Kick-off: self-driving mouse toy for cats

A pet-accessories company that sells through pet shops and by post wants a robotic toy mouse for indoor cats left alone by day. It runs on two driven wheels and has a nose and a tail. The buyer packs and ships it, and supplies its stock charging cable. Plan for 100,000 a year.

What it must do:
- Run a random course on hard floors and short carpet, at 0.7 m/s or more on a hard floor, back away from walls and wake when touched.
- Drive for 40 minutes in all on one charge.
- Get going again by itself, within 5 s, however a cat knocks it over.
- Let the owner switch it on and off without a tool, and show its state of charge from across a room.

Limits:
- At most 60 mm high, to pass under furniture, 85 mm wide, and 170 mm long with its tail.
- At most 110 g, so that a kitten can bat it about.
- It charges at 5 V through micro-USB B. The cable's grip measures 8.5 x 10.6 mm.

Abuse: 50 N of pull on the nose or the tail, a 50 N bite across the nose, a 50 N push on a wheel, and falls from a 0.75 m table. Expect saliva, and hair everywhere. The owner must be able to pull the wheels off by hand to clear hair, at 35 to 70 N, and push them back on.

Cost: no more than 7 euros ex works, without the box and cable. Treat this as a hard aim, since rival toys are cheap.

We mould, press, turn and assemble electronics in house. Regular suppliers give us castings, springs, wire forms, sheet metal, blown and foamed parts, coatings, printing, textiles, motors and cells.

---

**Two wheels and a third point**

Two wheels need a third point on the floor. A castor would collect hair and cost several pieces. Resting on the nose would rub it along the floor. I use the tail: its tip lies 82 mm behind the axle and holds the body nose up by about 19 degrees.

Height sets the wheels. At the full 60 mm they would clear carpet better, but would leave no room under furniture for a bounce. I choose 51 mm. A round body, 45.4 mm across at the axle, then hangs 2.8 mm off the floor.

The long nose tips the body forward, so it needs ballast behind. Zinc is dense and can be die cast to the inside of the round back. About 2.5 cm3 gives 17 g, centred some 14 mm behind the axle. A keel runs forward from it, under the motors, to keep the weight low.

**Getting up again**

With flat wheel faces, the toy would lie on its side with one wheel spinning in the air. I dome each face by 7.2 mm over a 38.2 mm disc, which gives a radius of (19.1² + 7.2²)/(2 x 7.2) = 28.9 mm. The middle of the toy is 37 mm from the dome's top, so its centre of mass lies about 8 mm above the dome's centre of curvature. It cannot balance there, and rolls off toward its tyres until dome and tyre both touch the floor. The width becomes 74 mm.

**Forty to one inside a collar**

At 95 g each tyre carries at most 0.47 N. With a friction of 0.8 it slips at 0.47 x 0.8 x 25.5 = 9.6 mN m. I want it to slip before the motor stalls, because the steady rise in current can then tell the controller that it has met a wall. That saves optical sensors, windows and encoders, which the price would hardly bear.

The motor is a small brushed one, 10 mm across and 15 mm long: 15,000 rpm at 3.7 V, and about 0.74 mN m at stall behind its driver. At 70% efficiency, slipping needs a ratio of at least 9.6/(0.74 x 0.7) = 18.5. At 3.2 V, 0.7 m/s allows at most about 49, before any loss of speed under load. Two stages of 4.5:1 at module 0.4 would already reach 18 mm from the axle, and the gear room's radius is 15 mm. Three stages of 9:30, 9:30 and 9:33 fit, and give 40.7:1. A held wheel then sees 0.74 x 40.7 x 0.7 = 21 mN m. On the output gear's 6.6 mm pitch radius that is 3.2 N, or about 14 MPa at the root of a 1.9 mm wide tooth, with a form factor of 0.3. Moulded acetal running on PA6 takes that, as even moist PA6 yields only at about 40 MPa, and costs less than bought gearheads.

The motors lie back to back, parallel to the axle, below and behind it. One ahead of the other would save width, but the front one would then add to the weight of the nose. The two sides share every gear, and one symmetrical cover serves both. The cell lies just above the axle and the motors, where it hardly affects the balance.

Each output shaft runs in a bronze bush in the chassis and in the acetal cover, 9 mm apart. The tyre's middle plane lies between these bearings, so the wheel's load falls between them, though its hub grips the shaft further out. The compound gears turn on 1 mm steel pins. The chassis alone sets their centres; the cover only backs the pins, in slots.

A white collar of the chassis, 32.6 mm across, enters each wheel's rim. The overlap helps to keep hair from the shaft. A step in the rim, about 0.45 mm off the collar, lands on it in a fall. Two stiff jaws and a flat carry the wheel on its shaft, and two tapered fingers snap into a groove.

**A nose that is also the switch**

A switch in the belly would need another opening to fill with hair. I put it behind the nose: a TPU ball moulded over a ribbed ABS plunger, which slides 1 mm and presses a tactile switch on the main board. Held for 3 s, it stops the toy. A soft tip takes the stroke beyond the click, and in a crash the plunger's rigid flange lands on the shell.

A 50 N bite acts about 6.9 mm ahead of the middle of the front guide. Just behind that guide the moment is about 330 N mm. The cross-shaped section there has a modulus of 14.6 mm3, so it sees 23 MPa, which ABS, yielding at about 40 MPa, takes for a short load. A pull goes through a screwed cap onto the back of the guide.

The charge shows in the tail. An LED at its tip would put a wire where the cat chews, so three LEDs inside the body shine into a tail of translucent TPU. At its thinnest, 3 mm, a 50 N pull gives 7 MPa, where such TPU breaks at 30 or more. A flange, trapped between the rear shell and the ballast, holds it.

**Shells, boards and leads**

At 100,000 a year the plastics are injection moulded. The shells, chassis, wheels and plunger are ABS, for stiffness and finish. The whole cone is one piece, so the cat finds no seam along it. The split lies at the axle and behind it, and four screws go in from the rear. The charging port needs the front shell's only slide; its 8.9 x 11 mm recess leaves 0.2 mm round the cable's grip.

The upright main board carries the charger, controller, driver, vibration switch, nose switch and USB socket. Four plugged leads reach its front, round its edges, and none crosses a turning joint.

**Order of assembly**

Bush, pins and motor are pressed into each chassis half. The motor pad, the cell and both boards go into the right half, the left half closes it, and the leads are plugged in, the cell last. Gears, shafts and covers follow from outside, so the drive can run before the shells go on. The nose goes into the front shell, the tail and ballast into the rear one. The shells close round the chassis, and the wheels snap on last. The owner only ever takes off the wheels; a repairer opens the shells with four screws, but must also take out the left gears to part the chassis.

**Check against the brief**

- Size: width and length are met, at 74 mm of 85 and, with the body level, 144 mm of 170. Height is met on wheels and tail, at 51 mm of 60, but not surely when the toy rocks onto its nose: with the nose 20.6 degrees down, the tail's tip rises to 25.5 + 82.5 x sin 20.6° + 3.1 x cos 20.6° + 1.75 = 59.2 mm, or 59.7 mm if the nose is pressed in; tolerances have to be added, and the height measured. Above 60 mm the tail must be shortened. With 10 mm more in the tail's straight part it would rise to about 63 mm.
- Mass: I estimate 95 to 98 g, within 110 g; to be weighed.
- Speed: to be tested. Unloaded it is 0.98 m/s at 3.7 V and 0.85 m/s at 3.2 V, so near the end of a charge the load may take only about a sixth of it; if it takes more, the gear ratio must come down. Carpet is to be tested too, since 2.8 mm under the belly is little.
- Running time: to be tested. I reckon on a mean of 200 mA, which gives an hour from 200 mAh; 40 minutes allows 300 mA.
- Random course, walls and waking: to be tested, with the controller's program and the current and vibration thresholds.
- Getting up within 5 s: not shown. On its side it comes to rest on dome and tyre together, leaning about 24 degrees, with its centre of mass between the two contacts, and then needs its motors to get free. Whether they can has to be worked out and tested; if not, the domes must be taller, within the 85 mm width.
- Switching and charge display: nose and tail provide for them, without a tool; the program, and visibility across a room, are to be tested.
- Charging: to be tested with the buyer's cable. Its grip fits the recess, but stops 1.2 mm short of the socket's mouth; if the plug doesn't latch, the socket must move outward.
- Nose and tail, 50 N: to be tested. The sections worked out above hold, but I have not worked out every piece in the path: the cap's screw, the corner behind the nose's guide and the tail's seat, among others, remain.
- Wheel push, 50 N: missed. I estimate that the shells reach their limit for a lasting load at the collar's seat from about 31 N. This is the first thing to test. Before release the shells must be thickened round that seat until they carry 50 N; by how much has to be worked out, and it will add some mass. This change is not in the model yet: it still has the thinner shells.
- Falls, hair and saliva: to be tested. The toy has no seals; if saliva reaches the boards, they must be coated.
- Wheel removal: I estimate 45 to 60 N, inside the range; to be tested, as it depends on friction. Pushing them back on should take about 15 N.
- Cost: not costed; the 7 euros have to be worked out before release. Brushed motors, moulded gears, shared left and right pieces, and the lack of encoders and optical sensors serve it.

One trade-off remains. Braking harder than roughly 0.2 m/s² rocks the toy onto its nose; with a tail 10 mm longer the body would rest about 2 degrees flatter, and take roughly 0.3 m/s². More ballast would cure the rocking, but would use up the mass limit, and the rear shell has no room for it. I accept the rocking, which suits a toy mouse. Staying on its nose would not: at 0.2 m/s² the centre of mass, about 25 mm up, lies only 25 x 0.2/9.8 = 0.5 mm behind the axle, and one gram more in the nose would use that up. It must be checked that the toy settles on its tail, and that it still does with the thicker shells.

design.py (build123d, millimetres) builds the pieces and their assembly, and ends with product, the parts list, where each made piece names the folder of its shop programs. Its other words: bodies: what moves as one, the first standing still; joins: how the copies of a body hold; joints: a tree, each at 0 in the pose drawn; stops: copies that meet at the end of a range; couples: gears, screws, belts and cables; followers: pushed along until they touch; rolls: how it runs on the floor; springs: their two ends; cables: drawn only; order: each copy with the way it comes from, and how far; show: about six seconds of the product at work; along: threaded on before the wire is fixed; bends: pressed aside as the other moves; yearly: how many are made in a year; spec: the ratings, loads, sizes and flows of such a product; drives: what moves each axis; tolerances: datums, sizes and fits that matter, by piece. Part 1 of 2:

FILE: design.py
"""Robotic mouse cat toy: a teardrop body between two driven wheels, with a nose button and a lit tail."""

import functools
import math

from build123d import *


# The body's frame: X toward the nose, Y to the left, Z up, origin on the axle midway between the wheels.
# The drive's pieces have z outward along the axle; their places are (X, Z).
DRAFT = 0.6
SLOPE = math.tan(math.radians(DRAFT))
RUN = 0.1  # play of greased bores on steel
LEAD_IN = 0.3  # chamfer at the mouths of bores and pockets

# Tyre and wheel, z from the tyre's middle
WHEEL_R, TRACK = 25.5, 49.4
TYRE_W, TYRE_CROWN = 11.2, 5.4
SEAM_W, SEAM_H = 0.4, 0.1  # the fine ridge round the middle of the tread
DISC_R, RIM_BORE_R, RIM_IN, RIM_OUT = 19.1, 17.5, -5, 5.1
WIDTH = 74  # over the domes, on which the toy rolls back onto its tyres
DOME_RISE = (WIDTH - TRACK) / 2 - RIM_OUT
DOME_R = (DISC_R**2 + DOME_RISE**2) / (2 * DOME_RISE)
DOME_CENTRE = RIM_OUT + DOME_RISE - DOME_R
SPIRAL_CENTRE, SPIRAL_START, SPIRAL_TURNS = (-0.7, 2), 160, 2.95
SPIRAL_R, SPIRAL_LEAD, SPIRAL_EASE = 3.1, 4.8, 0.13  # first radius, growth a turn, and its decline
SPIRAL_W, SPIRAL_DEPTH = 1.4, 0.35
WHEEL_SPIN = 197
DOME_WALL, GROOVE_R, GROOVE_W, TYRE_STRETCH = 1.8, 18.6, 7.4, 0.3
HUB_D, HUB_MOUTH, HUB_FLOOR, HUB_FIT, JAW_W = 7, 2.8, 10.3, 0.04, 2.2  # two stiff jaws carry the wheel on its shaft
FINGER_W, FINGER_ROOT, FINGER_TIP = 6, 1.6, 1  # two tapered snap fingers between the jaws, strained by 1%
BARB, BARB_ARC, BARB_LAND, BARB_RAMP = 0.25, 54, 0.25, 60  # the wheel goes on at 15 N, and a hand pulls it off at 45 to 60 N to clear hair
RIB, RIB_FOOT, RIB_ANGLES, RING_D = 1.0, 4.2, range(0, 360, 60), 13.2  # a ring braces the jaws; the ribs pass 1 mm over the cover's screws
DOME_CORNER_R = 1.5  # inside, where the dome meets the rim
STOP_R, STOP_Z = 16.65, -1  # a step in the rim keeps hair out, and lands on the collar in a fall

# Shells: (X, radius) of the skin and of the room in the cone
BODY_R = 22.7
SKIN = [(0, BODY_R), (9, 21.9), (20, 18.7), (35, 13.1), (47.9, 6.7)]
FLANK_Y, COLLAR_R = 18.4, 16.3
LIP = [(48.05, 6.5), (47.8, 6.3)]  # the rounded edge of the cone's mouth
ROOM = [(4, 20.3), (12, 19.7), (20, 17.3), (35, 11.6), (45, 6.7)]
FRONT_WALL, REAR_WALL, SHELL_FIT = 1.4, 2.2, 0.1
HOOD_X, HOOD_ROOT, HOOD_SLOPE, LIP_X = -8, 10.9, 0.5, -6.3  # the seam lies behind the crown
HOOD_LEAN = 2  # draft of the hood's edges
SHELL_SCREWS = [(y, z) for y in (-7.3, 7.3) for z in (-15.6, 15.6)]
SHELL_JOINT_X, SHELL_PILOT_END = 6, 18.5
PORT_RECESS, PORT_FLOOR = (8.9, 11), -18  # takes the 8.5 x 10.6 mm overmould of a micro-USB B plug
PORT_OPENING = (3.6, 9)

# Tapping screws 1.7 x 6
SCREW_D, SCREW_L, SCREW_HEAD_D, SCREW_HEAD_H = 1.7, 6, 3.2, 1.4
PILOT_D, CLEAR_D, BOSS_D, WELL_D, POST_D, SEAT = 1.4, 2.0, 3.8, 3.6, 5.5, 1.2

# Nose
NOSE_X, NOSE_R = 52.3, 7.1
NOSE_BACK, NOSE_TRAVEL, NOSE_FREE = 47.2, 1, 0.3  # after the free stroke the switch takes 0.25 and the soft tip the rest
STOP_D, STOP_T, STOP_PROUD = 9.2, 1.4, 0.3  # the plunger's flange stands out of the ball, and lands on the shell in a crash
PLUNGER_D, PLUNGER_LAND, SHANK_D = 7, 2.6, 4.2  # guided at the cone's mouth and at the shank's end
CROSS_D, CROSS_T = 6.4, 2  # four ribs stiffen the shank against a sideways bite
KNOB_D, KNOB_T, PLUNGER_END = 8.4, 1.4, 55.6  # keys the ball that is moulded over it
GUIDE_X, GUIDE_PLAY = 26.5, 0.15  # greased
CAP_D, CAP_L, CAP_RECESS = 6.2, 4.8, 0.7  # screwed to the shank behind the guide, it takes a pull on the nose
TIP_FACE_D, TIP_SQUEEZE = 2.4, 0.2
SPRING_D, SPRING_WIRE, SPRING_COILS, SPRING_FREE, SPRING_SEAT, SPRING_L = 5.8, 0.4, 4, 10.5, 29, 6  # the nose clicks at 3.4 N

# Tail: straight, then curled up on an arc to a small ball
TAIL_ROOT_D, TAIL_CURL_D, TAIL_END_D, TAIL_BALL_D = 4.6, 3.5, 3, 3.5
TAIL_CURL_X, TAIL_CURL_R, TAIL_CURL = -62, 70, 17  # short enough to stay under 60 mm when the toy rocks onto its nose
TAIL_FLANGE_D, TAIL_SEAT_X, TAIL_STEM_X, TAIL_KEY, TAIL_SQUEEZE, TAIL_PRESS = 7.4, -20, -13, 1.6, 0.25, 0.2


def tail_point(angle):
    return (TAIL_CURL_X - TAIL_CURL_R * math.sin(math.radians(angle)), 0, TAIL_CURL_R * (1 - math.cos(math.radians(angle))))


TAIL_TIP = tail_point(TAIL_CURL)
# The toy rests nose up, on its tyres and on the ball of its tail
PITCH = math.degrees(math.asin((WHEEL_R - TAIL_BALL_D / 2) / math.hypot(*TAIL_TIP)) + math.atan2(TAIL_TIP[2], -TAIL_TIP[0]))

# Gear train, 9:30, 9:30 and 9:33
MODULE, PRESSURE, SHIFT = 0.4, 20, 0.4
THINNING, DEDENDUM = {SHIFT: 0.04, -SHIFT: 0.09}, {SHIFT: 1.4, -SHIFT: 1.25}  # of a pinion's and a wheel's teeth
PINION_Z, GEAR_Z, OUTPUT_Z = 9, 30, 33
RATIO = (GEAR_Z / PINION_Z) ** 2 * OUTPUT_Z / PINION_Z
# The centres stand closer by the bores' play: the tooth forces take it up, and leave a contact ratio of 1.3
STAGE = MODULE * (PINION_Z + GEAR_Z) / 2 - RUN
FIRST_STAGE = STAGE + RUN / 2  # the pinion is fast on the motor's shaft, so only one bore has play
LAST_STAGE = MODULE * (PINION_Z + OUTPUT_Z) / 2 - RUN
MOTOR_AT = (-6.7, -6.3)


def polar(r, angle):
    return (r * math.cos(math.radians(angle)), r * math.sin(math.radians(angle)))


def bearing(a, b):
    return math.degrees(math.atan2(b[1] - a[1], b[0] - a[0]))


def apart(r1, r2, span):
    """The angle at the axle between two centres at those radii."""
    return math.degrees(math.acos((r1**2 + r2**2 - span**2) / (2 * r1 * r2)))


AXLE = (0, 0)
PIN_SPREAD = apart(LAST_STAGE, LAST_STAGE, STAGE) / 2
TRAIN_ANGLE = bearing(AXLE, MOTOR_AT) + apart(math.hypot(*MOTOR_AT), LAST_STAGE, FIRST_STAGE) + PIN_SPREAD
FIRST_AT, SECOND_AT = (polar(LAST_STAGE, TRAIN_ANGLE + way * PIN_SPREAD) for way in (-1, 1))
PIN_D, PIN_L, PIN_FOOT, PIN_BOSS_D = 1, 12, 14.6, 3.2
PIN_PRESS, PIN_FIT, PIN_SLOT = 0.015, 0.1, 0.4  # the pins are pressed into the chassis, which sets the gears' centres; the cover backs them in slots
SLEEVE_D, GEAR_W, GEAR_FLOAT, PLANE_GAP = 2.6, 1.7, 0.1, 0.45
FIRST_SLEEVE_D = 2.3  # the output gear's tips pass the first gear's hub
WEB_R, WEB_SINK = (2, 4.3), 0.5  # the web of a compound gear is sunk, and the gate's vestige with it

# Chassis halves and gear covers
COLLAR_IN, PLATE_IN, PLATE_OUT, COVER_IN = 10.3, 16.8, 18.1, 25.4  # the rear shell's posts stand between the collars and centre them
WALL, COVER_T, SPIGOT, CORNER_R = 1.3, 1.6, 1.0, 0.6
GEAR_ROOM_R = COLLAR_R - WALL
COVER_SCREW_R, COVER_SCREW_ANGLE, COVER_SEAT = 13.4, 95, 1.1
COVER_SCREWS = [polar(COVER_SCREW_R, TRAIN_ANGLE + way * COVER_SCREW_ANGLE) for way in (-1, 1)]
POSTS, POST_SPIGOT_D = [(5.2, -9.9), (-3, 9.8)], 3.3
GEAR_FOOT, GEAR_L = PLATE_OUT + GEAR_FLOAT, COVER_IN - PLATE_OUT - 2 * GEAR_FLOAT
PLANES = [0.3 + k * (GEAR_W + PLANE_GAP) for k in range(3)]  # where each stage starts, above the gears' foot
OUTPUT_W = 1.9
RELIEF_D = MODULE * (GEAR_Z + 2 - 2 * SHIFT) + 0.4  # passes the first gear's tips

# Output shaft, z from its shoulder
SHAFT_D, GEAR_SEAT_D, JOURNAL_L, SHAFT_COLLAR_D, SHAFT_COLLAR_T, KNURL_PRESS = 4, 3, 1.9, 5.6, 0.6, 0.1
BUSH_BORE, BUSH_D, BUSH_L, BUSH_PRESS, BUSH_PLAY = 2, 4, 2, 0.03, 0.05  # the bush is pressed down to the floor of its blind seat
JOURNAL_D = BUSH_BORE - BUSH_PLAY
SHAFT_FLAT, SHAFT_FLAT_L = 1.5, 3.6  # the flat's distance from the axis, and its length
SHAFT_TIP_D, SHAFT_TIP_L = 2.6, 1.1  # the cone ends below the flat, and leads it into the hub
SHAFT_END = TRACK / 2 + HUB_FLOOR - 0.05 - GEAR_FOOT
SNAP_FROM, SNAP_TO, SNAP_D = 2.7, 3.75, 3.2  # groove, in the wheel's z
SNAP_ROOM = 0.15  # the groove runs on past the barb, which so drops in before the shaft meets the hub's floor
SNAP_GROOVE = [TRACK / 2 + z - GEAR_FOOT for z in (SNAP_FROM, SNAP_TO + SNAP_ROOM)]

# Motor, size M20
MOTOR_D, MOTOR_FLATS, MOTOR_L, MOTOR_BOSS_D, MOTOR_BOSS_H = 10, 8, 15, 4, 0.8
MOTOR_SHAFT_D, MOTOR_SHAFT_L, TAG_Y, TAG_H, MOTOR_FIT = 1, 4, 3.7, 1.1, 0.2
MOTOR_HOLE_D = 5.2  # passes the pinion
CRUSH_D, CRUSH_L, CRUSH = 1.2, 7, 0.04  # four ribs in the sleeve grip and centre the case
MOTOR_PAD, PAD_WEB, PAD_HOLE_D, PAD_SQUEEZE = (7, 4.4), 0.8, 2.4, 0.5  # a buffer between the end caps, with a wall between the tags
PINION_W, PINION_PRESS = 2.5, 0.02  # pressed on at the bench, until the anvil meets the shaft's end
ROTOR_KNURL_D, ROTOR_KNURL_L, ROTOR_RIDGES = 1.08, 2.4, 8

# Cell 502025 with its protection board, built in for the toy's life
CELL, CELL_X = (20, 27, 5), 0.5
BAY_W, BAY_END, BAY_BACK, BAY_TOP, BAY_CORNER, LEAD_SLOT = 21, 14.9, -12, 6.3, 0.9, (1, 5)  # takes a cell of up to 20.5 x 28 x 5.4
BAY_CORE = ((-9, 9.4), (0.3, 5.4))  # cores the bay's flat end wall out from the gear room
CELL_PAD, END_PAD, PAD_CORNER = (18, 20, 2), (18, 4.4, 2), 1  # foam, as cut

# Boards
BOARD_X, BOARD_T, BOARD_W, BOARD_Z, BOARD_CORNER = 16.5, 1.0, 24, (-12, 13.3), 2.5
NOTCH_W, NOTCH_DEPTH = 7, 1.4  # the cell's and the tail's leads cross the upper edge here
TAB_W, TAB_L, TONGUE_W, TONGUE_Z, SLOT_FIT = 8, 1.6, 10, -16.1, 0.1
LED_BOARD_X, LED_BOARD_T, LED_BOARD_W, LED_BOARD_Z = -10, 0.8, 8.4, (-2, 11)
LED_NECK_W, LED_HOLE_Z, LED_HOLE_PITCH, LED_WINDOW = 7.2, 9.4, 1.6, 5.6
USB_BODY, USB_MOUTH, USB_OVERHANG = (7.5, 5.6, 2.5), (6.9, 1.85), 0.7  # micro-USB B receptacle
SWITCH_BODY, BUTTON_D, BUTTON_TOP, BUTTON_TRAVEL = (5.1, 5.1, 1.2), 2, 1.5, 0.25
SH_PITCH, SH_DEPTH, SH_HEIGHT, SH_MATED = 1, 2.9, 4.25, 6.3  # JST SH, top entry
SOCKETS = {"left motor": (2, 8.6, -8.8), "right motor": (2, -8.6, -8.8), "cell": (3, -7.9, -0.3), "tail": (4, -7.9, 8.8)}  # ways, Y, Z, on the board's open front
WIRE_D, LEAD_LOOP = 0.6, 2.2  # each lead loops so far before its plug

# Balance weight
WEIGHT_SEAT, WEIGHT_BACK, WEIGHT_W, WEIGHT_Z = -17.9, -19.5, 20, (-12.5, 7.5)
KEEL_X, KEEL_TOP, KEEL_W = (-17, -4), (-11.7, -13.3), 8  # a keel under the motors turns the toy belly down after a tumble
PEGS, PEG_D, PEG_END = [(-6.4, -3), (6.4, -3)], 3, -14.5

BASE = (Align.CENTER, Align.CENTER, Align.MIN)
CUT = Mode.SUBTRACT


def turned(points, axis=Axis.Z, mode=Mode.ADD):
    """Revolves a polygon: (radius, z) about Z, or (X, radius) about X."""
    with BuildSketch(Plane.XZ, mode=Mode.PRIVATE) as section:
        with BuildLine():
            Polyline(*points, close=True)
        make_face()
    return revolve(section.sketch, axis, mode=mode)


def post(at, d, start, end, plane=Plane.XY, mode=Mode.ADD, draft=DRAFT):
    """A round boss or hole along the plane's normal, d across at start and drafted toward end."""
    way = plane.z_dir * math.copysign(1, end - start)
    foot = Plane(plane.from_local_coords((*at, start)), plane.x_dir, way)
    add(Solid.make_cone(d / 2, d / 2 - math.tan(math.radians(draft)) * abs(end - start), abs(end - start), foot), mode=mode)


def hole(at, d, start, end, plane=Plane.XY, slope=0):
    """A hole along the plane's normal, with a lead-in at its mouth."""
    depth, foot = abs(end - start), Plane(plane.from_local_coords((*at, start)), plane.x_dir, plane.z_dir * (end - start))
    with BuildPart() as core:
        turned([(0, 0), (d / 2 + LEAD_IN, 0), (d / 2, LEAD_IN), (d / 2 - slope * depth, depth), (0, depth)])
    add(foot * core.part, mode=CUT)


def pilot(at, start, end, plane=Plane.XY):
    hole(at, PILOT_D, start, end, plane, SLOPE)


def block(x, y, start, end, mode=Mode.ADD, draft=DRAFT, corner=0, floor=0):
    """A rib or pocket along z that spans x and y at start and is drafted toward end, with radii at its corners and round its floor."""
    with BuildSketch(mode=Mode.PRIVATE) as plan:
        Rectangle(x[1] - x[0], y[1] - y[0])
        if corner:
            fillet(plan.vertices(), corner)
    with BuildPart() as rib:
        extrude(plan.sketch, abs(end - start), taper=draft)
        if floor:
            fillet(rib.edges().group_by(Axis.Z)[-1], floor)
    add(Plane((sum(x) / 2, sum(y) / 2, start), (1, 0, 0), (0, 0, end - start)) * rib.part, mode=mode)


def pocket(x, y, start, end, corner=0, floor=0):
    """A drafted pocket with a lead-in."""
    block(x, y, start, end, CUT, corner=corner, floor=floor)
    block(*[(low - LEAD_IN, high + LEAD_IN) for low, high in (x, y)], start, start + 1.5 * LEAD_IN, CUT, 45, corner + LEAD_IN if corner else 0)


def both(size):
    return (-size / 2, size / 2)


# ---------------------------------------------------------------- shells


def flanks(y):
    """The slab between the wheels, y to each side at the collar's front, drafted toward the nose."""
    with BuildPart() as slab:
        with BuildSketch():
            Polygon(*[(x, way * (y - 0.02 * (x - COLLAR_R))) for x, way in ((-30, -1), (60, -1), (60, 1), (-30, 1))], align=None)
        extrude(amount=30, both=True)
    return slab.part


@functools.cache
def skin():
    """The teardrop: a half ball behind the axle, and before it a curved cone with a socket for the nose."""
    with BuildPart() as body:
        with BuildSketch():
            with BuildLine():
                Spline(*SKIN, tangents=((1, 0), (1, -0.55)))
                ThreePointArc(SKIN[-1], *LIP)
                Polyline(LIP[-1], (NOSE_BACK - NOSE_TRAVEL, LIP[-1][1] - 0.9), (NOSE_BACK - NOSE_TRAVEL, 0), (-BODY_R, 0))
                CenterArc((0, 0), BODY_R, 90, 90)
            make_face()
        revolve(axis=Axis.X)
        add(flanks(FLANK_Y), mode=Mode.INTERSECT)
    return body.part


@functools.cache
def front_zone():
    """What belongs to the front shell: all before the axle, and a hood over the crown and under the belly."""
    with BuildPart() as hood:
        with BuildSketch():
            Polygon((0, HOOD_ROOT), (50, HOOD_ROOT + 50 * HOOD_SLOPE), (-50, HOOD_ROOT + 50 * HOOD_SLOPE), align=None)
        extrude(amount=-HOOD_X, taper=HOOD_LEAN)
    with BuildPart() as zone:
        Box(60, 120, 120, align=(Align.MIN, Align.CENTER, Align.CENTER))
        for way in (1, -1):
            add(Plane((0, 0, 0), (0, -way, 0), (-1, 0, 0)) * hood.part)
    return zone.part


def collar_hole(mode=CUT):
    with BuildSketch(Plane.XZ, mode=Mode.PRIVATE) as hole:
        Circle(COLLAR_R + SHELL_FIT)
    extrude(hole.sketch, 40, both=True, mode=mode)


def collar_seats():
    """The openings for the two collars; the screws' posts and bosses stand between them."""
    with BuildPart() as seats:
        collar_hole(Mode.ADD)
        Box(60, 2 * COLLAR_IN, 60, mode=CUT)
    return seats.part


def port_cutter(depth=10):
    """The charging port: a recess for the plug's grip, and the opening before the socket."""
    with BuildPart() as cutter:
        with BuildSketch(Plane.XY.offset(PORT_FLOOR - depth)):
            with Locations((BOARD_X + BOARD_T + USB_BODY[2] / 2, 0)):
                RectangleRounded(*(size + 2 * SLOPE * depth for size in PORT_RECESS), 2)
        extrude(amount=depth, taper=DRAFT)
        with BuildSketch(Plane.XY.offset(PORT_FLOOR)):
            with Locations((BOARD_X + BOARD_T + USB_BODY[2] / 2, 0)):
                RectangleRounded(*PORT_OPENING, 1)
        extrude(amount=2.2, taper=DRAFT)
    return cutter.part


@functools.cache
def make_front_shell():
    floor, mouth_r, guide_r = NOSE_BACK - NOSE_TRAVEL, (PLUNGER_D + GUIDE_PLAY) / 2, (SHANK_D + GUIDE_PLAY) / 2
    pocket_r = mouth_r - SLOPE * (floor - PLUNGER_LAND - SPRING_SEAT)
    bore = (HOOD_X - 1, ROOM[0][1] + SLOPE * (ROOM[0][0] - HOOD_X + 1))
    with BuildPart() as room:
        with BuildSketch():
            with BuildLine():
                Spline(*ROOM, tangents=((1, -SLOPE), (1, -0.53)))
                Polyline(ROOM[-1], (ROOM[-1][0], mouth_r + SEAT), (SPRING_SEAT - 0.5, pocket_r + SEAT - 0.05),
                         (GUIDE_X, guide_r + SEAT), (GUIDE_X, 0), (bore[0], 0), bore, ROOM[0])
            make_face()
        revolve(axis=Axis.X)
        add(flanks(FLANK_Y - FRONT_WALL), mode=Mode.INTERSECT)
        # Screw bosses, each tied to the wall by a web
        for at in SHELL_SCREWS:
            post(at, BOSS_D + 0.4, SHELL_JOINT_X + 24, SHELL_JOINT_X, Plane.YZ, CUT)
            with BuildSketch(Plane.YZ.offset(SHELL_JOINT_X + 10), mode=Mode.PRIVATE) as web:
                with Locations(polar(math.hypot(*at) + 2.5, bearing(AXLE, at))):
                    Rectangle(4, 1.3, rotation=bearing(AXLE, at))
            extrude(web.sketch, -9.5, taper=DRAFT, mode=CUT)
        # Pad behind the port's recess
        with BuildSketch(Plane.YZ.offset(BOARD_X + 10)):
            with Locations((0, PORT_FLOOR + 0.95 - 3.2)):
                Rectangle(PORT_RECESS[1] + 2, 6.4)
        extrude(amount=-13.4, taper=DRAFT, mode=CUT)
    with BuildPart() as shell:
        add(skin())
        add(front_zone(), mode=Mode.INTERSECT)
        add(room.part, mode=CUT)
        add(collar_seats(), mode=CUT)
        # The plunger's guide: a land at the mouth, the spring's pocket, and a land for the shank
        turned([(floor, 0), (floor, mouth_r + LEAD_IN), (floor - LEAD_IN, mouth_r), (floor - PLUNGER_LAND, mouth_r), (SPRING_SEAT, pocket_r),
                (SPRING_SEAT, guide_r + LEAD_IN), (SPRING_SEAT - LEAD_IN, guide_r), (GUIDE_X, guide_r), (GUIDE_X, 0)], Axis.X, CUT)
        for at in SHELL_SCREWS:
            pilot(at, SHELL_JOINT_X, SHELL_PILOT_END, Plane.YZ)
        add(port_cutter(), mode=CUT)
    return shell.part


@functools.cache
def make_rear_shell():
    lip_r = ROOM[0][1] + SLOPE * (ROOM[0][0] - HOOD_X) - SHELL_FIT
    with BuildPart() as room:
        Sphere(BODY_R - REAR_WALL, rotation=(90, 0, 0))
        # Tubes of the screw wells, the weight's pegs and the seat of the tail's flange
        for at in SHELL_SCREWS:
            post(at, POST_D + 2 * SLOPE * (SHELL_JOINT_X + BODY_R), -BODY_R, SHELL_JOINT_X, Plane.YZ, CUT)
        for at in PEGS:
            post(at, PEG_D + 0.1, -BODY_R, PEG_END, Plane.YZ, CUT)
        post(AXLE, TAIL_FLANGE_D + 4, -BODY_R, TAIL_SEAT_X, Plane.YZ, CUT)
    with BuildPart() as taken:
        add(front_zone())
        post(AXLE, 2 * lip_r, HOOD_X - 1, LIP_X, Plane.YZ, CUT)  # leaves a lip under each hood
    with BuildPart() as shell:
        Sphere(BODY_R, rotation=(90, 0, 0))
        add(taken.part, mode=CUT)
        for at in SHELL_SCREWS:
            post(at, POST_D + 2 * SLOPE * (SHELL_JOINT_X - HOOD_X), HOOD_X, SHELL_JOINT_X, Plane.YZ)
        add(room.part, mode=CUT)
        add(collar_seats(), mode=CUT)
        for at in SHELL_SCREWS:
            post(at, WELL_D + 2 * SLOPE * (SHELL_JOINT_X - SEAT + BODY_R), -BODY_R, SHELL_JOINT_X - SEAT, Plane.YZ, CUT)
            post(at, CLEAR_D, SHELL_JOINT_X - SEAT, SHELL_JOINT_X, Plane.YZ, CUT)
        turned([(-BODY_R - 1, 0), (-BODY_R - 1, (TAIL_ROOT_D - TAIL_PRESS) / 2), (TAIL_SEAT_X - 0.4, (TAIL_ROOT_D - TAIL_PRESS) / 2),
                (TAIL_SEAT_X + 0.1, TAIL_ROOT_D / 2 + 0.45), (TAIL_SEAT_X + 0.1, 0)], Axis.X, CUT)
    return shell.part


def keel(width):
    """The tongue between the lower screw posts, before it is rounded to the belly."""
    with BuildPart() as tongue:
        for x, top in zip(KEEL_X, KEEL_TOP):
            with BuildSketch(Plane.YZ.offset(x)):
                with Locations((0, top)):
                    Rectangle(width - 0.05 * (KEEL_X[1] - x), BODY_R, align=(Align.CENTER, Align.MAX))
        loft()
    return tongue.part


@functools.cache
def make_weight():
    with BuildPart() as weight:
        with BuildSketch(Plane.YZ.offset(BAY_BACK)):
            with Locations((0, sum(WEIGHT_Z) / 2)):
                RectangleRounded(WEIGHT_W, WEIGHT_Z[1] - WEIGHT_Z[0], 1.5)
        extrude(amount=WEIGHT_BACK - BAY_BACK, taper=2)
        add(keel(KEEL_W))
        Sphere(BODY_R - REAR_WALL - 0.2, rotation=(90, 0, 0), mode=Mode.INTERSECT)
        post(AXLE, TAIL_FLANGE_D + 0.8, WEIGHT_BACK, WEIGHT_SEAT, Plane.YZ, CUT, 5)
        # The tail's stem passes through a hole with a flat, which keeps its curl upright
        with BuildSketch(Plane.YZ.offset(BAY_BACK)):
            Circle(TAIL_ROOT_D / 2 + 0.32)
            split(bisect_by=Plane((0, -TAIL_KEY - 0.32, 0), z_dir=(0, 1, 0)))
        extrude(amount=WEIGHT_SEAT - BAY_BACK, taper=2.4, mode=CUT)
        for at in PEGS:
            post(at, PEG_D + 0.64, BAY_BACK, WEIGHT_BACK, Plane.YZ, CUT, 1.9)
    return weight.part


# ---------------------------------------------------------------- nose and tail


TIP_X = BOARD_X + BOARD_T + BUTTON_TOP + NOSE_FREE
BALL_BACK, SHANK_END = NOSE_BACK + STOP_PROUD, GUIDE_X - CAP_RECESS
CAP_SEAT, CAP_X = SHANK_END - SEAT, GUIDE_X - CAP_L


def disc(d, start, end):
    """(X, radius) round a collar on the plunger's shank, with drafted faces."""
    r, lean = SHANK_D / 2, 0.04
    return [(start - lean, r), (start, d / 2), (end, d / 2), (end + lean, r)]


@functools.cache
def make_plunger():
    r, seat = SHANK_D / 2, SPRING_SEAT + SPRING_L
    with BuildPart() as plunger:
        # Shank, the spring's seat, the guide's land with the stop flange, and the knob
        turned([(SHANK_END, 0), (SHANK_END, r - LEAD_IN), (SHANK_END + LEAD_IN, r), (seat - 1, r), (seat - 0.02, r + LEAD_IN), *disc(CROSS_D + 0.1, seat, seat + SEAT)[1:],
                *disc(PLUNGER_D, NOSE_BACK - PLUNGER_LAND, NOSE_BACK)[:3], *disc(STOP_D, NOSE_BACK + 0.02, NOSE_BACK + STOP_T)[1:],
                *disc(KNOB_D, NOSE_X, NOSE_X + KNOB_T)[:3], (PLUNGER_END, r / 2), (PLUNGER_END, 0)], Axis.X)
        with BuildSketch(Plane.YZ.offset(seat + SEAT / 2)):
            Rectangle(CROSS_D + 1, CROSS_T)
            Trapezoid(CROSS_T, CROSS_D / 2 + 0.5, 90 - DRAFT, align=(Align.CENTER, Align.MIN))
            mirror(about=Plane.XZ)
            Circle(CROSS_D / 2, mode=Mode.INTERSECT)
        extrude(amount=NOSE_X - seat)
        pilot(AXLE, SHANK_END, SHANK_END + SCREW_L, Plane.YZ)
    return plunger.part


@functools.cache
def make_plunger_cap():
    with BuildPart() as cap:
        post(AXLE, CAP_D, GUIDE_X, CAP_X, Plane.YZ)
        hole(AXLE, SHANK_D + 0.1, GUIDE_X, SHANK_END, Plane.YZ)
        hole(AXLE, WELL_D, CAP_X, CAP_SEAT, Plane.YZ, SLOPE)
        post(AXLE, CLEAR_D, CAP_SEAT, SHANK_END, Plane.YZ, CUT)
    return cap.part


@functools.cache
def make_plunger_tip():
    """A soft peg in the cap's well, seated on the screw's head: it takes the overtravel, so that the switch always clicks."""
    r, end = (WELL_D + TIP_SQUEEZE) / 2, CAP_SEAT - SCREW_HEAD_H
    with BuildPart() as tip:
        turned([(TIP_X, 0), (TIP_X, TIP_FACE_D / 2), (CAP_X, r), (end - LEAD_IN, r - 0.02), (end, r - LEAD_IN), (end, 0)], Axis.X)
    return tip.part


def nose_form():
    """The ball's outside, x from its flat back."""
    with BuildPart() as ball:
        with BuildSketch():
            with Locations((NOSE_X - BALL_BACK, 0)):
                Circle(NOSE_R)
            Rectangle(2 * NOSE_R, 2 * NOSE_R, align=Align.MIN, mode=Mode.INTERSECT)
        revolve(axis=Axis.X)
    return ball.part


@functools.cache
def make_nose():
    with BuildPart() as ball:
        add(nose_form())
        with Locations((-BALL_BACK, 0)):
            add(make_plunger(), mode=CUT)
    return ball.part


def make_nose_spring():
    with BuildPart() as spring:
        Cylinder(SPRING_D / 2, SPRING_L, align=BASE)
        Cylinder(SPRING_D / 2 - SPRING_WIRE, SPRING_L, align=BASE, mode=CUT)
    return spring.part


@functools.cache
def make_tail():
    r, flange = TAIL_ROOT_D / 2, WEIGHT_SEAT + TAIL_SQUEEZE
    with BuildPart() as tail:
        turned([(TAIL_STEM_X, 0), (TAIL_STEM_X, r - 0.3), (TAIL_STEM_X - 0.3, r), (flange, r), (flange - 0.03, TAIL_FLANGE_D / 2), (TAIL_SEAT_X + 0.03, TAIL_FLANGE_D / 2),
                (TAIL_SEAT_X, r), (-BODY_R, r), (TAIL_CURL_X, TAIL_CURL_D / 2), (TAIL_CURL_X, 0)], Axis.X)
        with Locations((flange, 0, -TAIL_KEY)):
            Box(10, 10, 5, align=(Align.MIN, Align.CENTER, Align.MAX), mode=CUT)
        for share in (0, 1 / 3, 2 / 3, 1):
            angle = math.radians(TAIL_CURL * share)
            with BuildSketch(Plane(tail_point(TAIL_CURL * share), (math.sin(angle), 0, math.cos(angle)), (-math.cos(angle), 0, math.sin(angle)))):
                Circle((TAIL_CURL_D + (TAIL_END_D - TAIL_CURL_D) * share) / 2)
        loft()
        with Locations(TAIL_TIP):
            Sphere(TAIL_BALL_D / 2, rotation=(0, -90, 0))
    return tail.part


# ---------------------------------------------------------------- wheels


def spiral_point(turns):
    x, y = polar(SPIRAL_R + SPIRAL_LEAD * turns - SPIRAL_EASE * turns**2, SPIRAL_START - 360 * turns)
    x, y = x + SPIRAL_CENTRE[0], y + SPIRAL_CENTRE[1]
    return Vector(x, y, DOME_CENTRE + math.sqrt(DOME_R**2 - x * x - y * y))


def spiral_cutter():
    """A shallow V along the spiral, sunk into the dome and running out at both ends."""
    count, sections = 70, []
    for turns in (SPIRAL_TURNS * k / count for k in range(count + 1)):
        at = spiral_point(turns)
        normal = (at - Vector(0, 0, DOME_CENTRE)).normalized()
        across = (spiral_point(turns + 0.001) - at).cross(normal).normalized()
        run_out = max(0, 1 - turns / 0.15, 1 - (SPIRAL_TURNS - turns) / 0.1)
        root = at - normal * SPIRAL_DEPTH * (1 - 1.3 * run_out**2)
        sections.append(Wire.make_polygon([root, *(root + normal * 2 * SPIRAL_DEPTH + across * side * SPIRAL_W for side in (-1, 1))]))
    return Solid.make_loft(sections)


def tyre_seat(r):
    """(radius, z) of the rim's groove, with its floor at r."""
    return [(DISC_R, -GROOVE_W / 2 - 0.1), (r, -GROOVE_W / 2), (r, GROOVE_W / 2), (DISC_R, GROOVE_W / 2 + 0.1)]


def snap_finger():
    """The finger on +y, with a seat for the shaft, and on it the barb: a lead-in, a land, and a ramp that bears on the groove's edge."""
    seat, top, rise = (SHAFT_D + HUB_FIT) / 2, HUB_FLOOR + 0.1, 1 / math.tan(math.radians(BARB_RAMP))
    face, crest = seat + 0.1, seat - BARB
    lean, land = face + SLOPE * (top - HUB_MOUTH), SNAP_TO - (SHAFT_D / 2 - crest) * rise
    with BuildPart() as finger:
        with BuildSketch(Plane.YZ):
            Polygon((lean, HUB_MOUTH), (lean + FINGER_TIP, HUB_MOUTH), (face + FINGER_ROOT, top), (face, top), align=None)
        extrude(amount=FINGER_W, both=True)
        block(both(FINGER_W), (0, 2 * SHAFT_D), top, HUB_MOUTH, Mode.INTERSECT)
        with BuildSketch(Plane.YZ.rotated((0, 0, -BARB_ARC / 2))):
            Polygon((crest, land - BARB_LAND), (face, HUB_MOUTH), (seat + FINGER_TIP, HUB_MOUTH), (seat + FINGER_TIP, top), (seat, top), (seat, land + BARB * rise), (crest, land), align=None)
        revolve(revolution_arc=BARB_ARC)
    return finger.part


@functools.cache
def make_wheel():
    inner_r, bore_r, flat = DOME_R - DOME_WALL, (SHAFT_D + HUB_FIT) / 2, SHAFT_FLAT + HUB_FIT / 2
    shoulder, root = ((r, DOME_CENTRE + math.sqrt(inner_r**2 - r**2)) for r in (STOP_R - 0.1, (RING_D - RIB) / 2))
    ring_r, top, step = RING_D / 2, HUB_FLOOR + 0.3, HUB_FLOOR - SHAFT_FLAT_L + 0.2
    with BuildPart() as socket:
        turned([(0, HUB_MOUTH), (bore_r + LEAD_IN, HUB_MOUTH), (bore_r, HUB_MOUTH + LEAD_IN), (bore_r, top), (0, top)])
        with BuildSketch(Plane.XZ):
            Polygon((-flat, top), (-flat, step + 0.8), (-bore_r - 0.05, step), (-SHAFT_D, step), (-SHAFT_D, top), align=None)
        extrude(amount=SHAFT_D, both=True, mode=CUT)
    with BuildPart() as hub:
        block(both(HUB_D), both(JAW_W), top, HUB_MOUTH)
        block(both(RING_D - RIB), both(RIB + 0.3), top, RIB_FOOT)
        add(socket.part, mode=CUT)
        finger = snap_finger()
        add([finger, finger.mirror(Plane.XZ)])
    with BuildPart() as room:
        with BuildSketch(Plane.XZ) as section:
            with BuildLine():
                RadiusArc(root, shoulder, inner_r)
                Polyline(shoulder, (STOP_R, STOP_Z), (RIM_BORE_R - 0.05, STOP_Z - 0.8), (RIM_BORE_R, RIM_IN), (0, RIM_IN), (0, HUB_FLOOR), (RING_D / 2 - RIB - 0.4, HUB_FLOOR), root)
            make_face()
            fillet(section.vertices().sort_by_distance(shoulder)[0], DOME_CORNER_R)
            Polygon((ring_r - RIB + 0.08, RIB_FOOT), (ring_r - 0.08, RIB_FOOT), (ring_r, top), (ring_r - RIB, top), align=None, mode=CUT)
        revolve()
        # Ribs from the ring to the rim
        with BuildSketch(Plane.XY.offset(top)):
            start, end = ring_r - RIB / 2, STOP_R + 0.5
            for angle in RIB_ANGLES:
                with Locations(polar((start + end) / 2, angle)):
                    Rectangle(end - start, RIB + 0.05, rotation=angle)
        extrude(amount=RIB_FOOT - top, taper=DRAFT, mode=CUT)
    with BuildPart() as wheel:
        with BuildSketch(Plane.XZ):
            with BuildLine():
                RadiusArc((0, DOME_CENTRE + DOME_R), (DISC_R, RIM_OUT), DOME_R)
                Polyline((DISC_R, RIM_OUT), *tyre_seat(GROOVE_R)[::-1], (DISC_R, RIM_IN), (0, RIM_IN), (0, DOME_CENTRE + DOME_R))
            make_face()
        revolve()
        add(room.part, mode=CUT)
        add(hub.part)
        add(spiral_cutter(), mode=CUT)
    return wheel.part


@functools.cache
def make_tyre():
    """Drawn on its rim, with the stretch as overlap."""
    middle, crown = WHEEL_R - TYRE_CROWN, TYRE_CROWN - SEAM_H
    tread = [(middle + crown * math.cos(math.radians(angle)), TYRE_W / 2 * math.sin(math.radians(angle))) for angle in (20, 40, 60, 80)]
    with BuildPart() as tyre:
        with BuildSketch(Plane.XZ):
            with BuildLine():
                Polyline((WHEEL_R, 0), (WHEEL_R, SEAM_W / 4), (middle + crown, SEAM_W / 2))
                Spline((middle + crown, SEAM_W / 2), *tread, (middle - 0.2, TYRE_W / 2 - 0.1), (DISC_R, RIM_OUT), tangents=((-0.04, 1), (-1, -1.2)))
                Polyline((DISC_R, RIM_OUT), *tyre_seat(GROOVE_R - TYRE_STRETCH)[:1:-1], (GROOVE_R - TYRE_STRETCH, 0))
                mirror(about=Plane.XZ)
            make_face()
        revolve()
    return tyre.part


# ---------------------------------------------------------------- gear train


def teeth(count, shift):
    """An involute spur gear with a tooth on +x."""
    pitch_r, angle = MODULE * count / 2, math.radians(PRESSURE)
    base_r, tip_r, root_r = pitch_r * math.cos(angle), pitch_r + MODULE * min(1 + shift, 1.25), pitch_r - MODULE * (DEDENDUM[shift] - shift)
    involute = lambda r: math.tan(math.acos(min(base_r / r, 1))) - math.acos(min(base_r / r, 1))
    thick = MODULE * (math.pi / 2 + 2 * shift * math.tan(angle)) - THINNING[shift]
    half = lambda r: math.degrees(thick / (2 * pitch_r) + involute(pitch_r) - involute(r))
    radii = [max(base_r, root_r) + (tip_r - max(base_r, root_r)) * share for share in (0, 0.2, 0.55, 1)]
    with BuildSketch() as gear:
        with BuildLine():
            for middle in (360 * k / count for k in range(count)):
                for way in (-1, 1):
                    Spline(*[polar(r, middle + way * half(r)) for r in radii])
                    if root_r < base_r:
                        Line(polar(root_r, middle + way * half(root_r)), polar(base_r, middle + way * half(root_r)))
                Line(polar(tip_r, middle - half(tip_r)), polar(tip_r, middle + half(tip_r)))
                ThreePointArc(polar(root_r, middle + half(root_r)), polar(root_r, middle + 180 / count), polar(root_r, middle + 360 / count - half(root_r)))
        make_face()
    return gear.sketch


def compound_gear(wheel_from, pinion_to, sleeve_d):
    """z from the wheel's flat side, which runs on a spacer of the chassis; the hub's end runs on the cover."""
    length = GEAR_L - wheel_from
    with BuildPart() as gear:
        Cylinder(sleeve_d / 2, length, align=BASE)
        extrude(teeth(GEAR_Z, -SHIFT), GEAR_W)
        extrude(Plane.XY.offset(GEAR_W) * teeth(PINION_Z, SHIFT), pinion_to - wheel_from - GEAR_W)
        hole(AXLE, PIN_D + RUN, 0, length)
        turned([(WEB_R[0], 0), (WEB_R[0] + 0.2, WEB_SINK), (WEB_R[1] - 0.2, WEB_SINK), (WEB_R[1], 0)], mode=CUT)
    return gear.part


@functools.cache
def make_pinion():
    with BuildPart() as pinion:
        extrude(teeth(PINION_Z, SHIFT), PINION_W)
        hole(AXLE, MOTOR_SHAFT_D - PINION_PRESS, 0, PINION_W)
    return pinion.part


@functools.cache
def make_first_gear():
    return compound_gear(PLANES[0], PLANES[1] + GEAR_W + 0.05, FIRST_SLEEVE_D)


@functools.cache
def make_second_gear():
    return compound_gear(PLANES[1], GEAR_L - PLANES[0], SLEEVE_D)


@functools.cache
def make_output_gear():
    with BuildPart() as gear:
        extrude(teeth(OUTPUT_Z, -SHIFT), OUTPUT_W)
        hole(AXLE, GEAR_SEAT_D - KNURL_PRESS, 0, OUTPUT_W)
    return gear.part


def shaft_profile():
    """(radius, z): the journal for the bush, the gear's seat, the collar under the cover, and the wheel's end."""
    r, seat, collar = SHAFT_D / 2, GEAR_SEAT_D / 2, GEAR_L - SHAFT_COLLAR_T
    return [(0, -JOURNAL_L), (JOURNAL_D / 2 - 0.3, -JOURNAL_L), (JOURNAL_D / 2, 0.3 - JOURNAL_L), (JOURNAL_D / 2, 0), (seat - 0.15, 0), (seat, 0.4),
            (seat, collar), (SHAFT_COLLAR_D / 2, collar), (SHAFT_COLLAR_D / 2, GEAR_L), (r, GEAR_L), (r, SHAFT_END - SHAFT_TIP_L), (SHAFT_TIP_D / 2, SHAFT_END), (0, SHAFT_END)]


@functools.cache
def make_output_shaft():
    with BuildPart() as shaft:
        turned(shaft_profile())
        turned([(SNAP_D / 2, SNAP_GROOVE[0]), (SHAFT_D, SNAP_GROOVE[0]), (SHAFT_D, SNAP_GROOVE[1]), (SNAP_D / 2, SNAP_GROOVE[1])], mode=CUT)
        with Locations((-SHAFT_FLAT, 0, SHAFT_END - SHAFT_FLAT_L)):
            Box(2, 4, SHAFT_FLAT_L, align=(Align.MAX, Align.CENTER, Align.MIN), mode=CUT)
    return shaft.part


# ---------------------------------------------------------------- chassis


def motor_form(grow, start, end, mode=Mode.ADD, draft=DRAFT):
    """The motor's outline, grown, as a drafted sleeve or pocket."""
    with BuildPart() as form:
        post(MOTOR_AT, MOTOR_D + 2 * grow, start, end, draft=draft)
        block([MOTOR_AT[0] + x for x in both(MOTOR_FLATS + 2 * grow)], both(4 * MOTOR_D), start, end, Mode.INTERSECT, draft)
    add(form.part, mode=mode)


BAY_FRONT = CELL_X + BAY_W / 2
ARM_X, ARM_Z = (GEAR_ROOM_R + 0.2, BOARD_X + BOARD_T + SEAT), (BOARD_W / 2 + SLOT_FIT, BOARD_W / 2 + TAB_L + SEAT)


def crush_rib():
    with BuildPart() as rib:
        turned([(0, PLATE_IN), (CRUSH_D / 2, PLATE_IN), (CRUSH_D / 2, PLATE_IN - CRUSH_L), (0.2, PLATE_IN - CRUSH_L - 2), (0, PLATE_IN - CRUSH_L - 2)])
    return rib.part


def spacers():
    """The two gears run on these; the taller one is relieved for the first gear's teeth."""
    with BuildPart() as pair:
        post(SECOND_AT, PIN_BOSS_D, PLATE_OUT, PLATE_OUT + PLANES[1])
        post(FIRST_AT, RELIEF_D, PLATE_OUT, COVER_IN, mode=CUT, draft=-DRAFT)
        post(FIRST_AT, PIN_BOSS_D, PLATE_OUT, PLATE_OUT + PLANES[0])
    return pair.part


def upright(edges):
    return edges.filter_by(lambda edge: abs(edge.tangent_at(0.5).Z) > 0.9)


def rooted(walls):
    """Walls that stand on the plate's inner face, with a fillet round their root."""
    with BuildPart() as foot:
        post(AXLE, 3 * COLLAR_R, PLATE_IN, PLATE_IN + WALL / 2)
        add(walls)
        fillet([edge for edge in foot.edges().filter_by_position(Axis.Z, PLATE_IN - 0.1, PLATE_IN + 0.1) if edge.length < 2 * COLLAR_R], CORNER_R)
        Cylinder(COLLAR_R - 0.4, 2 * PLATE_OUT, mode=Mode.INTERSECT)
    return foot.part


@functools.cache
def chassis_half():
    """The right half before its posts are finished: collar, gear room, motor sleeve, cell bay and board slots."""
    grow = SLOPE * PLATE_IN
    with BuildPart() as half:
        turned([(0, PLATE_IN), (GEAR_ROOM_R, PLATE_IN), (GEAR_ROOM_R + 0.1, COLLAR_IN), (COLLAR_R + 0.05, COLLAR_IN), (COLLAR_R - 0.13, COVER_IN),
                (GEAR_ROOM_R + 0.13, COVER_IN), (GEAR_ROOM_R, PLATE_OUT), (0, PLATE_OUT)])
        for at in COVER_SCREWS:
            post(at, BOSS_D + 0.15, PLATE_OUT, COVER_IN)
        fillet([edge for edge in half.edges().filter_by(GeomType.CIRCLE).filter_by_position(Axis.Z, PLATE_IN, PLATE_OUT) if edge.radius > BOSS_D], CORNER_R)
        # Motor sleeve and cell bay
        with BuildPart(mode=Mode.PRIVATE) as sleeve:
            motor_form(WALL + 0.05, PLATE_IN, 0)
        with BuildPart(mode=Mode.PRIVATE) as bay:
            block((BAY_BACK, BAY_FRONT + WALL), (-WALL, BAY_TOP + WALL), PLATE_IN, 0)
            fillet(upright(bay.edges()).sort_by(Axis.X)[-2:], BAY_CORNER + WALL)
        for walls in (sleeve, bay):
            add(rooted(walls.part))
        for at in POSTS:
            post(at, POST_D + 2 * grow, PLATE_IN, 0)
        motor_form(MOTOR_FIT / 2 + grow, 0, PLATE_IN, CUT)
        motor_form(MOTOR_FIT / 2 + grow + LEAD_IN, 0, 1.5 * LEAD_IN, CUT, 45)
        for angle, reach in ((0, MOTOR_FLATS), (90, MOTOR_D), (180, MOTOR_FLATS), (270, MOTOR_D)):
            with Locations(Pos(*MOTOR_AT) * Pos(*polar((reach + CRUSH_D) / 2 - CRUSH, angle))):
                add(crush_rib())
        pocket((BAY_FRONT - BAY_W - grow, BAY_FRONT + grow), (-grow, BAY_TOP + grow), 0, BAY_END, BAY_CORNER, CORNER_R)
        block(*BAY_CORE, PLATE_OUT, BAY_END + WALL, CUT, corner=BAY_CORNER, floor=CORNER_R)
        # Ways for the cell's and the motors' leads
        block(LEAD_SLOT, (BAY_TOP - 1, BAY_TOP + 3), 0, BAY_END, CUT)
        block((MOTOR_AT[0], 0), (MOTOR_AT[1] - 4.6, MOTOR_AT[1] + 4.2), 0, PLATE_IN - MOTOR_L + 0.3, CUT)
        # Slot of the tail board, and the window for its LEDs and resistors
        slot_x = (LED_BOARD_X - LED_BOARD_T - SLOT_FIT, LED_BOARD_X + SLOT_FIT + 0.15)
        block(slot_x, (LED_BOARD_Z[0] - SLOT_FIT, BAY_TOP + 0.05), 0, LED_BOARD_W / 2 + SLOT_FIT, CUT)
        block(slot_x, (0, LED_BOARD_Z[1]), 0, LED_NECK_W / 2 + SLOT_FIT, CUT)
        block((BAY_BACK - 1, LED_BOARD_X), (LED_BOARD_Z[0] - SLOT_FIT, BAY_TOP), 0, LED_WINDOW / 2, CUT)
        # Arm with the main board's slot
        block(ARM_X, both(TAB_W + 2 * SEAT), *ARM_Z)
        pocket((BOARD_X - SLOT_FIT, BOARD_X + BOARD_T + SLOT_FIT), both(TAB_W + 2 * SLOT_FIT), ARM_Z[0], ARM_Z[0] + TAB_L)
        # Blind seat of the output shaft's bush; its closed end is flush with the bay's end wall
        post(AXLE, BUSH_D + 2 * WALL, PLATE_OUT, BAY_END)
        hole(AXLE, BUSH_D - BUSH_PRESS, PLATE_OUT, PLATE_OUT - BUSH_L)
        hole(MOTOR_AT, MOTOR_HOLE_D, PLATE_IN, PLATE_OUT)
        # Gear pins
        block((MOTOR_AT[0] + MOTOR_FLATS / 2 + 0.5, POSTS[0][0] - 2.3), (FIRST_AT[1] - 1.2, FIRST_AT[1] + 0.8), PLATE_IN, PIN_FOOT - 0.5)
        add(spacers())
        for at, spacer in zip((FIRST_AT, SECOND_AT), PLANES):
            post(at, PIN_BOSS_D, PLATE_IN, PIN_FOOT - 1)
            hole(at, PIN_D - PIN_PRESS, PLATE_OUT + spacer, PIN_FOOT)
        for at in COVER_SCREWS:
            pilot(at, COVER_IN, PLATE_OUT + 0.5)
    return half.part


def well(at, floor):
    post(at, WELL_D + 2 * SLOPE * (PLATE_OUT - floor), PLATE_OUT, floor, mode=CUT)


WELL_FLOORS = {"right": SCREW_L - SEAT, "left": SPIGOT + SEAT}


@functools.cache
def make_right_chassis():
    with BuildPart() as half:
        add(chassis_half())
        for at in POSTS:
            post(at, POST_SPIGOT_D, 0, -SPIGOT)
            pilot(at, -SPIGOT, WELL_FLOORS["right"])
            well(at, WELL_FLOORS["right"])
    return half.part


@functools.cache
def make_left_chassis():
    with BuildPart() as half:
        add(chassis_half())
        for at in POSTS:
            hole(at, POST_SPIGOT_D + 0.15, 0, SPIGOT, slope=SLOPE)
            post(at, CLEAR_D, SPIGOT, WELL_FLOORS["left"], mode=CUT)
            well(at, WELL_FLOORS["left"])
        mirror(about=Plane.XZ, mode=Mode.REPLACE)
    return half.part

@functools.cache
def make_gear_cover():
    """Symmetric about x, which lies between the two pins, so that it serves both sides."""
    pins = [polar(LAST_STAGE, way * PIN_SPREAD) for way in (-1, 1)]
    screws = [polar(COVER_SCREW_R, way * COVER_SCREW_ANGLE) for way in (-1, 1)]
    pin_end, r = PIN_FOOT + PIN_L - COVER_IN + 0.1, (SHAFT_D + RUN) / 2
    with BuildPart() as cover:
        turned([(GEAR_ROOM_R + 0.06, 0), (GEAR_ROOM_R + 0.04, 0.3 - SPIGOT), (GEAR_ROOM_R - 0.25, -SPIGOT), (GEAR_ROOM_R - 1.1, -SPIGOT), (GEAR_ROOM_R - 1.15, 0)])
        with Locations(*screws):
            Cylinder(BOSS_D / 2 + 0.2, 3 * SPIGOT, mode=CUT)
        turned([(r + 0.3, 0), (COLLAR_R - 0.13, 0), (COLLAR_R - 0.15, COVER_T - 0.4), (COLLAR_R - 0.55, COVER_T), (r, COVER_T), (r, 0.3)])
        for at in pins:
            post(at, PIN_BOSS_D, COVER_T, pin_end + 0.9)
        # The spigot centres the cover, and the slots lie in line, so that the pins' distance may scatter
        for grow, depth, taper in ((0, pin_end, 0), (2 * LEAD_IN, 1.5 * LEAD_IN, 45)):
            with BuildSketch():
                with Locations(*pins):
                    SlotCenterToCenter(PIN_SLOT, PIN_D + PIN_FIT + grow, rotation=90)
            extrude(amount=depth, taper=taper, mode=CUT)
        with Locations(*screws):
            Cylinder(CLEAR_D / 2, COVER_T, align=BASE, mode=CUT)
        for at in screws:
            post(at, WELL_D, COVER_T, COVER_SEAT, mode=CUT)
    return cover.part


def foam_pad(size):
    with BuildPart() as pad:
        with BuildSketch():
            RectangleRounded(*size[:2], PAD_CORNER)
        extrude(amount=size[2])
    return pad.part


@functools.cache
def make_motor_pad():
    """Drawn free: the two end caps squeeze its buffer, and its wall parts the left motor's tags from the right one's."""
    height = PLATE_IN - MOTOR_L + PAD_SQUEEZE / 2
    with BuildPart() as pad:
        with BuildSketch():
            Circle(MOTOR_D / 2)
            Rectangle(MOTOR_FLATS, MOTOR_D + 1, mode=Mode.INTERSECT)
        extrude(amount=PAD_WEB / 2, both=True)
        with BuildSketch():
            RectangleRounded(*MOTOR_PAD, PAD_CORNER)
        extrude(amount=height, both=True, taper=DRAFT)
        for way in (-1, 1):  # clears the motors' rear bearings
            post(AXLE, PAD_HOLE_D, way * height, way * PAD_WEB / 2, mode=CUT)
    return pad.part


def make_cell_pad():
    return foam_pad(CELL_PAD)


def make_end_pad():
    return foam_pad(END_PAD)


# ---------------------------------------------------------------- boards


def main_board_outline():
    """x is the body's Y, y its Z; the parts' side faces the nose."""
    w, (low, high), tab = BOARD_W / 2, BOARD_Z, TAB_W / 2
    side = [(TONGUE_W / 2, TONGUE_Z), (TONGUE_W / 2, low), (w - 1, low), (w, low + 1), (w, -tab), (w + TAB_L, -tab),
            (w + TAB_L, tab), (w, tab), (w, high - BOARD_CORNER), (w - BOARD_CORNER, high), (NOTCH_W / 2 + 0.6, high), (NOTCH_W / 2, high - NOTCH_DEPTH)]
    return side + [(-x, y) for x, y in side[::-1]]


def tail_board_outline():
    """y is the body's Z; the LEDs, at the origin, face the tail."""
    side = [(LED_BOARD_W / 2, LED_BOARD_Z[0]), (LED_BOARD_W / 2, BAY_TOP - 0.1), (LED_NECK_W / 2, BAY_TOP - 0.1), (LED_NECK_W / 2, LED_BOARD_Z[1])]
    return side + [(-x, y) for x, y in side[::-1]]


def board(outline, thickness):
    with BuildPart() as laminate:
        with BuildSketch():
            Polygon(*outline, align=None)
        extrude(amount=thickness)
    return laminate.part


def make_main_board():
    return board(main_board_outline(), BOARD_T)


def make_tail_board():
    return board(tail_board_outline(), LED_BOARD_T)


# ---------------------------------------------------------------- bought parts


def make_motor():
    with BuildPart() as case:
        with BuildSketch():
            Circle(MOTOR_D / 2)
            Rectangle(MOTOR_FLATS, MOTOR_D + 1, mode=Mode.INTERSECT)
        extrude(amount=-MOTOR_L)
        Cylinder(MOTOR_BOSS_D / 2, MOTOR_BOSS_H, align=BASE)
        with Locations(*[(0, y, -MOTOR_L - TAG_H) for y in (-TAG_Y, TAG_Y)]):
            Box(1.4, 0.3, TAG_H, align=BASE)
        with Locations((0, 0, 1 - MOTOR_L)):
            Cylinder(MOTOR_SHAFT_D / 2 + 0.02, MOTOR_L, align=BASE, mode=CUT)
    return case.part


def make_motor_rotor():
    with BuildPart() as rotor:
        with Locations((0, 0, 1.1 - MOTOR_L)):
            Cylinder(MOTOR_SHAFT_D / 2, MOTOR_L - 1.1 + MOTOR_SHAFT_L, align=BASE)
        with BuildSketch(Plane.XY.offset(MOTOR_SHAFT_L - 0.3)):
            with PolarLocations(ROTOR_KNURL_D / 2 - 0.06, ROTOR_RIDGES):
                RegularPolygon(0.06, 4)
        extrude(amount=-ROTOR_KNURL_L)
    return rotor.part


def make_gear_pin():
    with BuildPart() as pin:
        Cylinder(PIN_D / 2, PIN_L, align=BASE)
        chamfer(pin.edges().filter_by(GeomType.CIRCLE), 0.1)
    return pin.part


def make_bush():
    with BuildPart() as bush:
        Cylinder(BUSH_D / 2, BUSH_L, align=BASE)
        chamfer(bush.edges().filter_by(GeomType.CIRCLE), 0.2)
        Hole(BUSH_BORE / 2)
    return bush.part


def make_screw():
    r, head = SCREW_D / 2, SCREW_HEAD_D / 2
    with BuildPart() as screw:
        turned([(0, -SCREW_L), (0.15, -SCREW_L), (r, 1.36 - SCREW_L), (r, 0), (head, 0), (head, 0.8), (1.1, SCREW_HEAD_H), (0, SCREW_HEAD_H)])
        with BuildSketch(Plane.XY.offset(SCREW_HEAD_H)):
            Rectangle(1.7, 0.4)
            Rectangle(0.4, 1.7)
        extrude(amount=-0.8, mode=CUT)
    return screw.part


def make_cell():
    with BuildPart() as cell:
        Box(*CELL, align=BASE)
        fillet(cell.edges().filter_by(Axis.Y), 1)
    return cell.part


def make_usb_socket():
    """The mouth lies at y = 0 and faces -y; the flare and the legs are left off."""
    with BuildPart() as socket:
        Box(*USB_BODY, align=(Align.CENTER, Align.MIN, Align.MIN))
        fillet(socket.edges().filter_by(Axis.Y), 0.5)
        with BuildSketch(Plane.XZ):
            with Locations((0, USB_BODY[2] / 2)):
                RectangleRounded(*USB_MOUTH, 0.4)
                with Locations((0, 0.3)):
                    Rectangle(5, 0.6, mode=CUT)
        extrude(amount=-3.5, mode=CUT)
    return socket.part


def make_switch():
    with BuildPart() as switch:
        Box(*SWITCH_BODY, align=BASE)
        with Locations((0, 0, 0.6 - BUTTON_TRAVEL)):
            Cylinder(BUTTON_D / 2 + 0.03, BUTTON_TOP, align=BASE, mode=CUT)
    return switch.part


def make_switch_button():
    with BuildPart() as button:
        with Locations((0, 0, 0.6)):
            Cylinder(BUTTON_D / 2, BUTTON_TOP - 0.6, align=BASE)
    return button.part


def plug_nose(ways, fit=0):
    """The part of a JST SH plug that enters its socket, with the two keys on one side."""
    with BuildSketch(Plane.XY.offset(1.3)) as nose:
        Rectangle(SH_PITCH * ways + 0.6 + fit, 1.8 + fit)
        with Locations((0, 0.6)):
            Rectangle(SH_PITCH * ways + 1.2 + fit, 0.6 + fit)
    return nose.sketch


def socket(ways):
    with BuildPart() as housing:
        Box(SH_PITCH * ways + 2, SH_DEPTH, SH_HEIGHT, align=BASE)
        extrude(plug_nose(ways, -0.04), SH_HEIGHT, mode=CUT)
    return housing.part


def plug(ways):
    with BuildPart() as housing:
        extrude(plug_nose(ways), SH_HEIGHT - 1.3)
        with Locations((0, 0, SH_HEIGHT)):
            Box(SH_PITCH * ways + 2, SH_DEPTH - 0.1, SH_MATED - SH_HEIGHT, align=BASE)
    return housing.part


# ---------------------------------------------------------------- places

BODY = Pos(0, 0, WHEEL_R) * Rot(0, 0, -90) * Rot(0, -PITCH, 0)
SIDES = {"left": -1, "right": 1}
MAIN_BOARD = BODY * Plane.YZ.offset(BOARD_X).location
BOARD_FACE = MAIN_BOARD * Pos(0, 0, BOARD_T)


def on(side, at, z, turn=0):
    """The place of a piece of the drive; the left side is the right one's mirror image."""
    way = SIDES[side]
    return BODY * Rot(90 * way, 0, 0) * Pos(at[0], way * at[1], z) * Rot(0, 0, way * turn)


def on_board(name):
    return BOARD_FACE * Pos(*SOCKETS[name][1:])


def meshed(at, count, turn, other_at, other_count):
    """The turn at which the other gear's gaps meet this one's teeth."""
    line = bearing(at, other_at)
    return line + 180 - (180 - count * (line - turn)) / other_count


FIRST_TURN = meshed(MOTOR_AT, PINION_Z, 0, FIRST_AT, GEAR_Z)
SECOND_TURN = meshed(FIRST_AT, PINION_Z, FIRST_TURN, SECOND_AT, GEAR_Z)
OUTPUT_TURN = meshed(SECOND_AT, PINION_Z, SECOND_TURN, AXLE, OUTPUT_Z)


def point(x, y, z):
    return list((BODY * Pos(x, y, z)).position)


def way(x, y, z):
    return list(Vector(point(x, y, z)) - BODY.position)


if __name__ == "__main__":
    screw, pin, motor, rotor = make_screw(), make_gear_pin(), make_motor(), make_motor_rotor()
    motor_socket, motor_plug = socket(2), plug(2)
    assembly = Compound(children=[
        BODY * make_front_shell(),  # Front shell-1
        BODY * make_rear_shell(),  # Rear shell-1
        BODY * Pos(BALL_BACK, 0, 0) * make_nose(),  # Nose ball-1
        BODY * make_plunger(),  # Plunger-1
        BODY * make_plunger_cap(),  # Plunger cap-1
        BODY * make_plunger_tip(),  # Plunger tip-1
        BODY * Plane.YZ.offset(SPRING_SEAT).location * make_nose_spring(),  # Nose spring-1
        BODY * make_tail(),  # Tail-1
        BODY * make_weight(),  # Balance weight-1
        *[on(side, AXLE, TRACK / 2, -WHEEL_SPIN) * make_wheel() for side in SIDES],  # Wheel
        *[on(side, AXLE, TRACK / 2) * make_tyre() for side in SIDES],  # Tyre
        on("left", AXLE, 0) * make_left_chassis(),  # Left chassis-1
        on("right", AXLE, 0) * make_right_chassis(),  # Right chassis-1
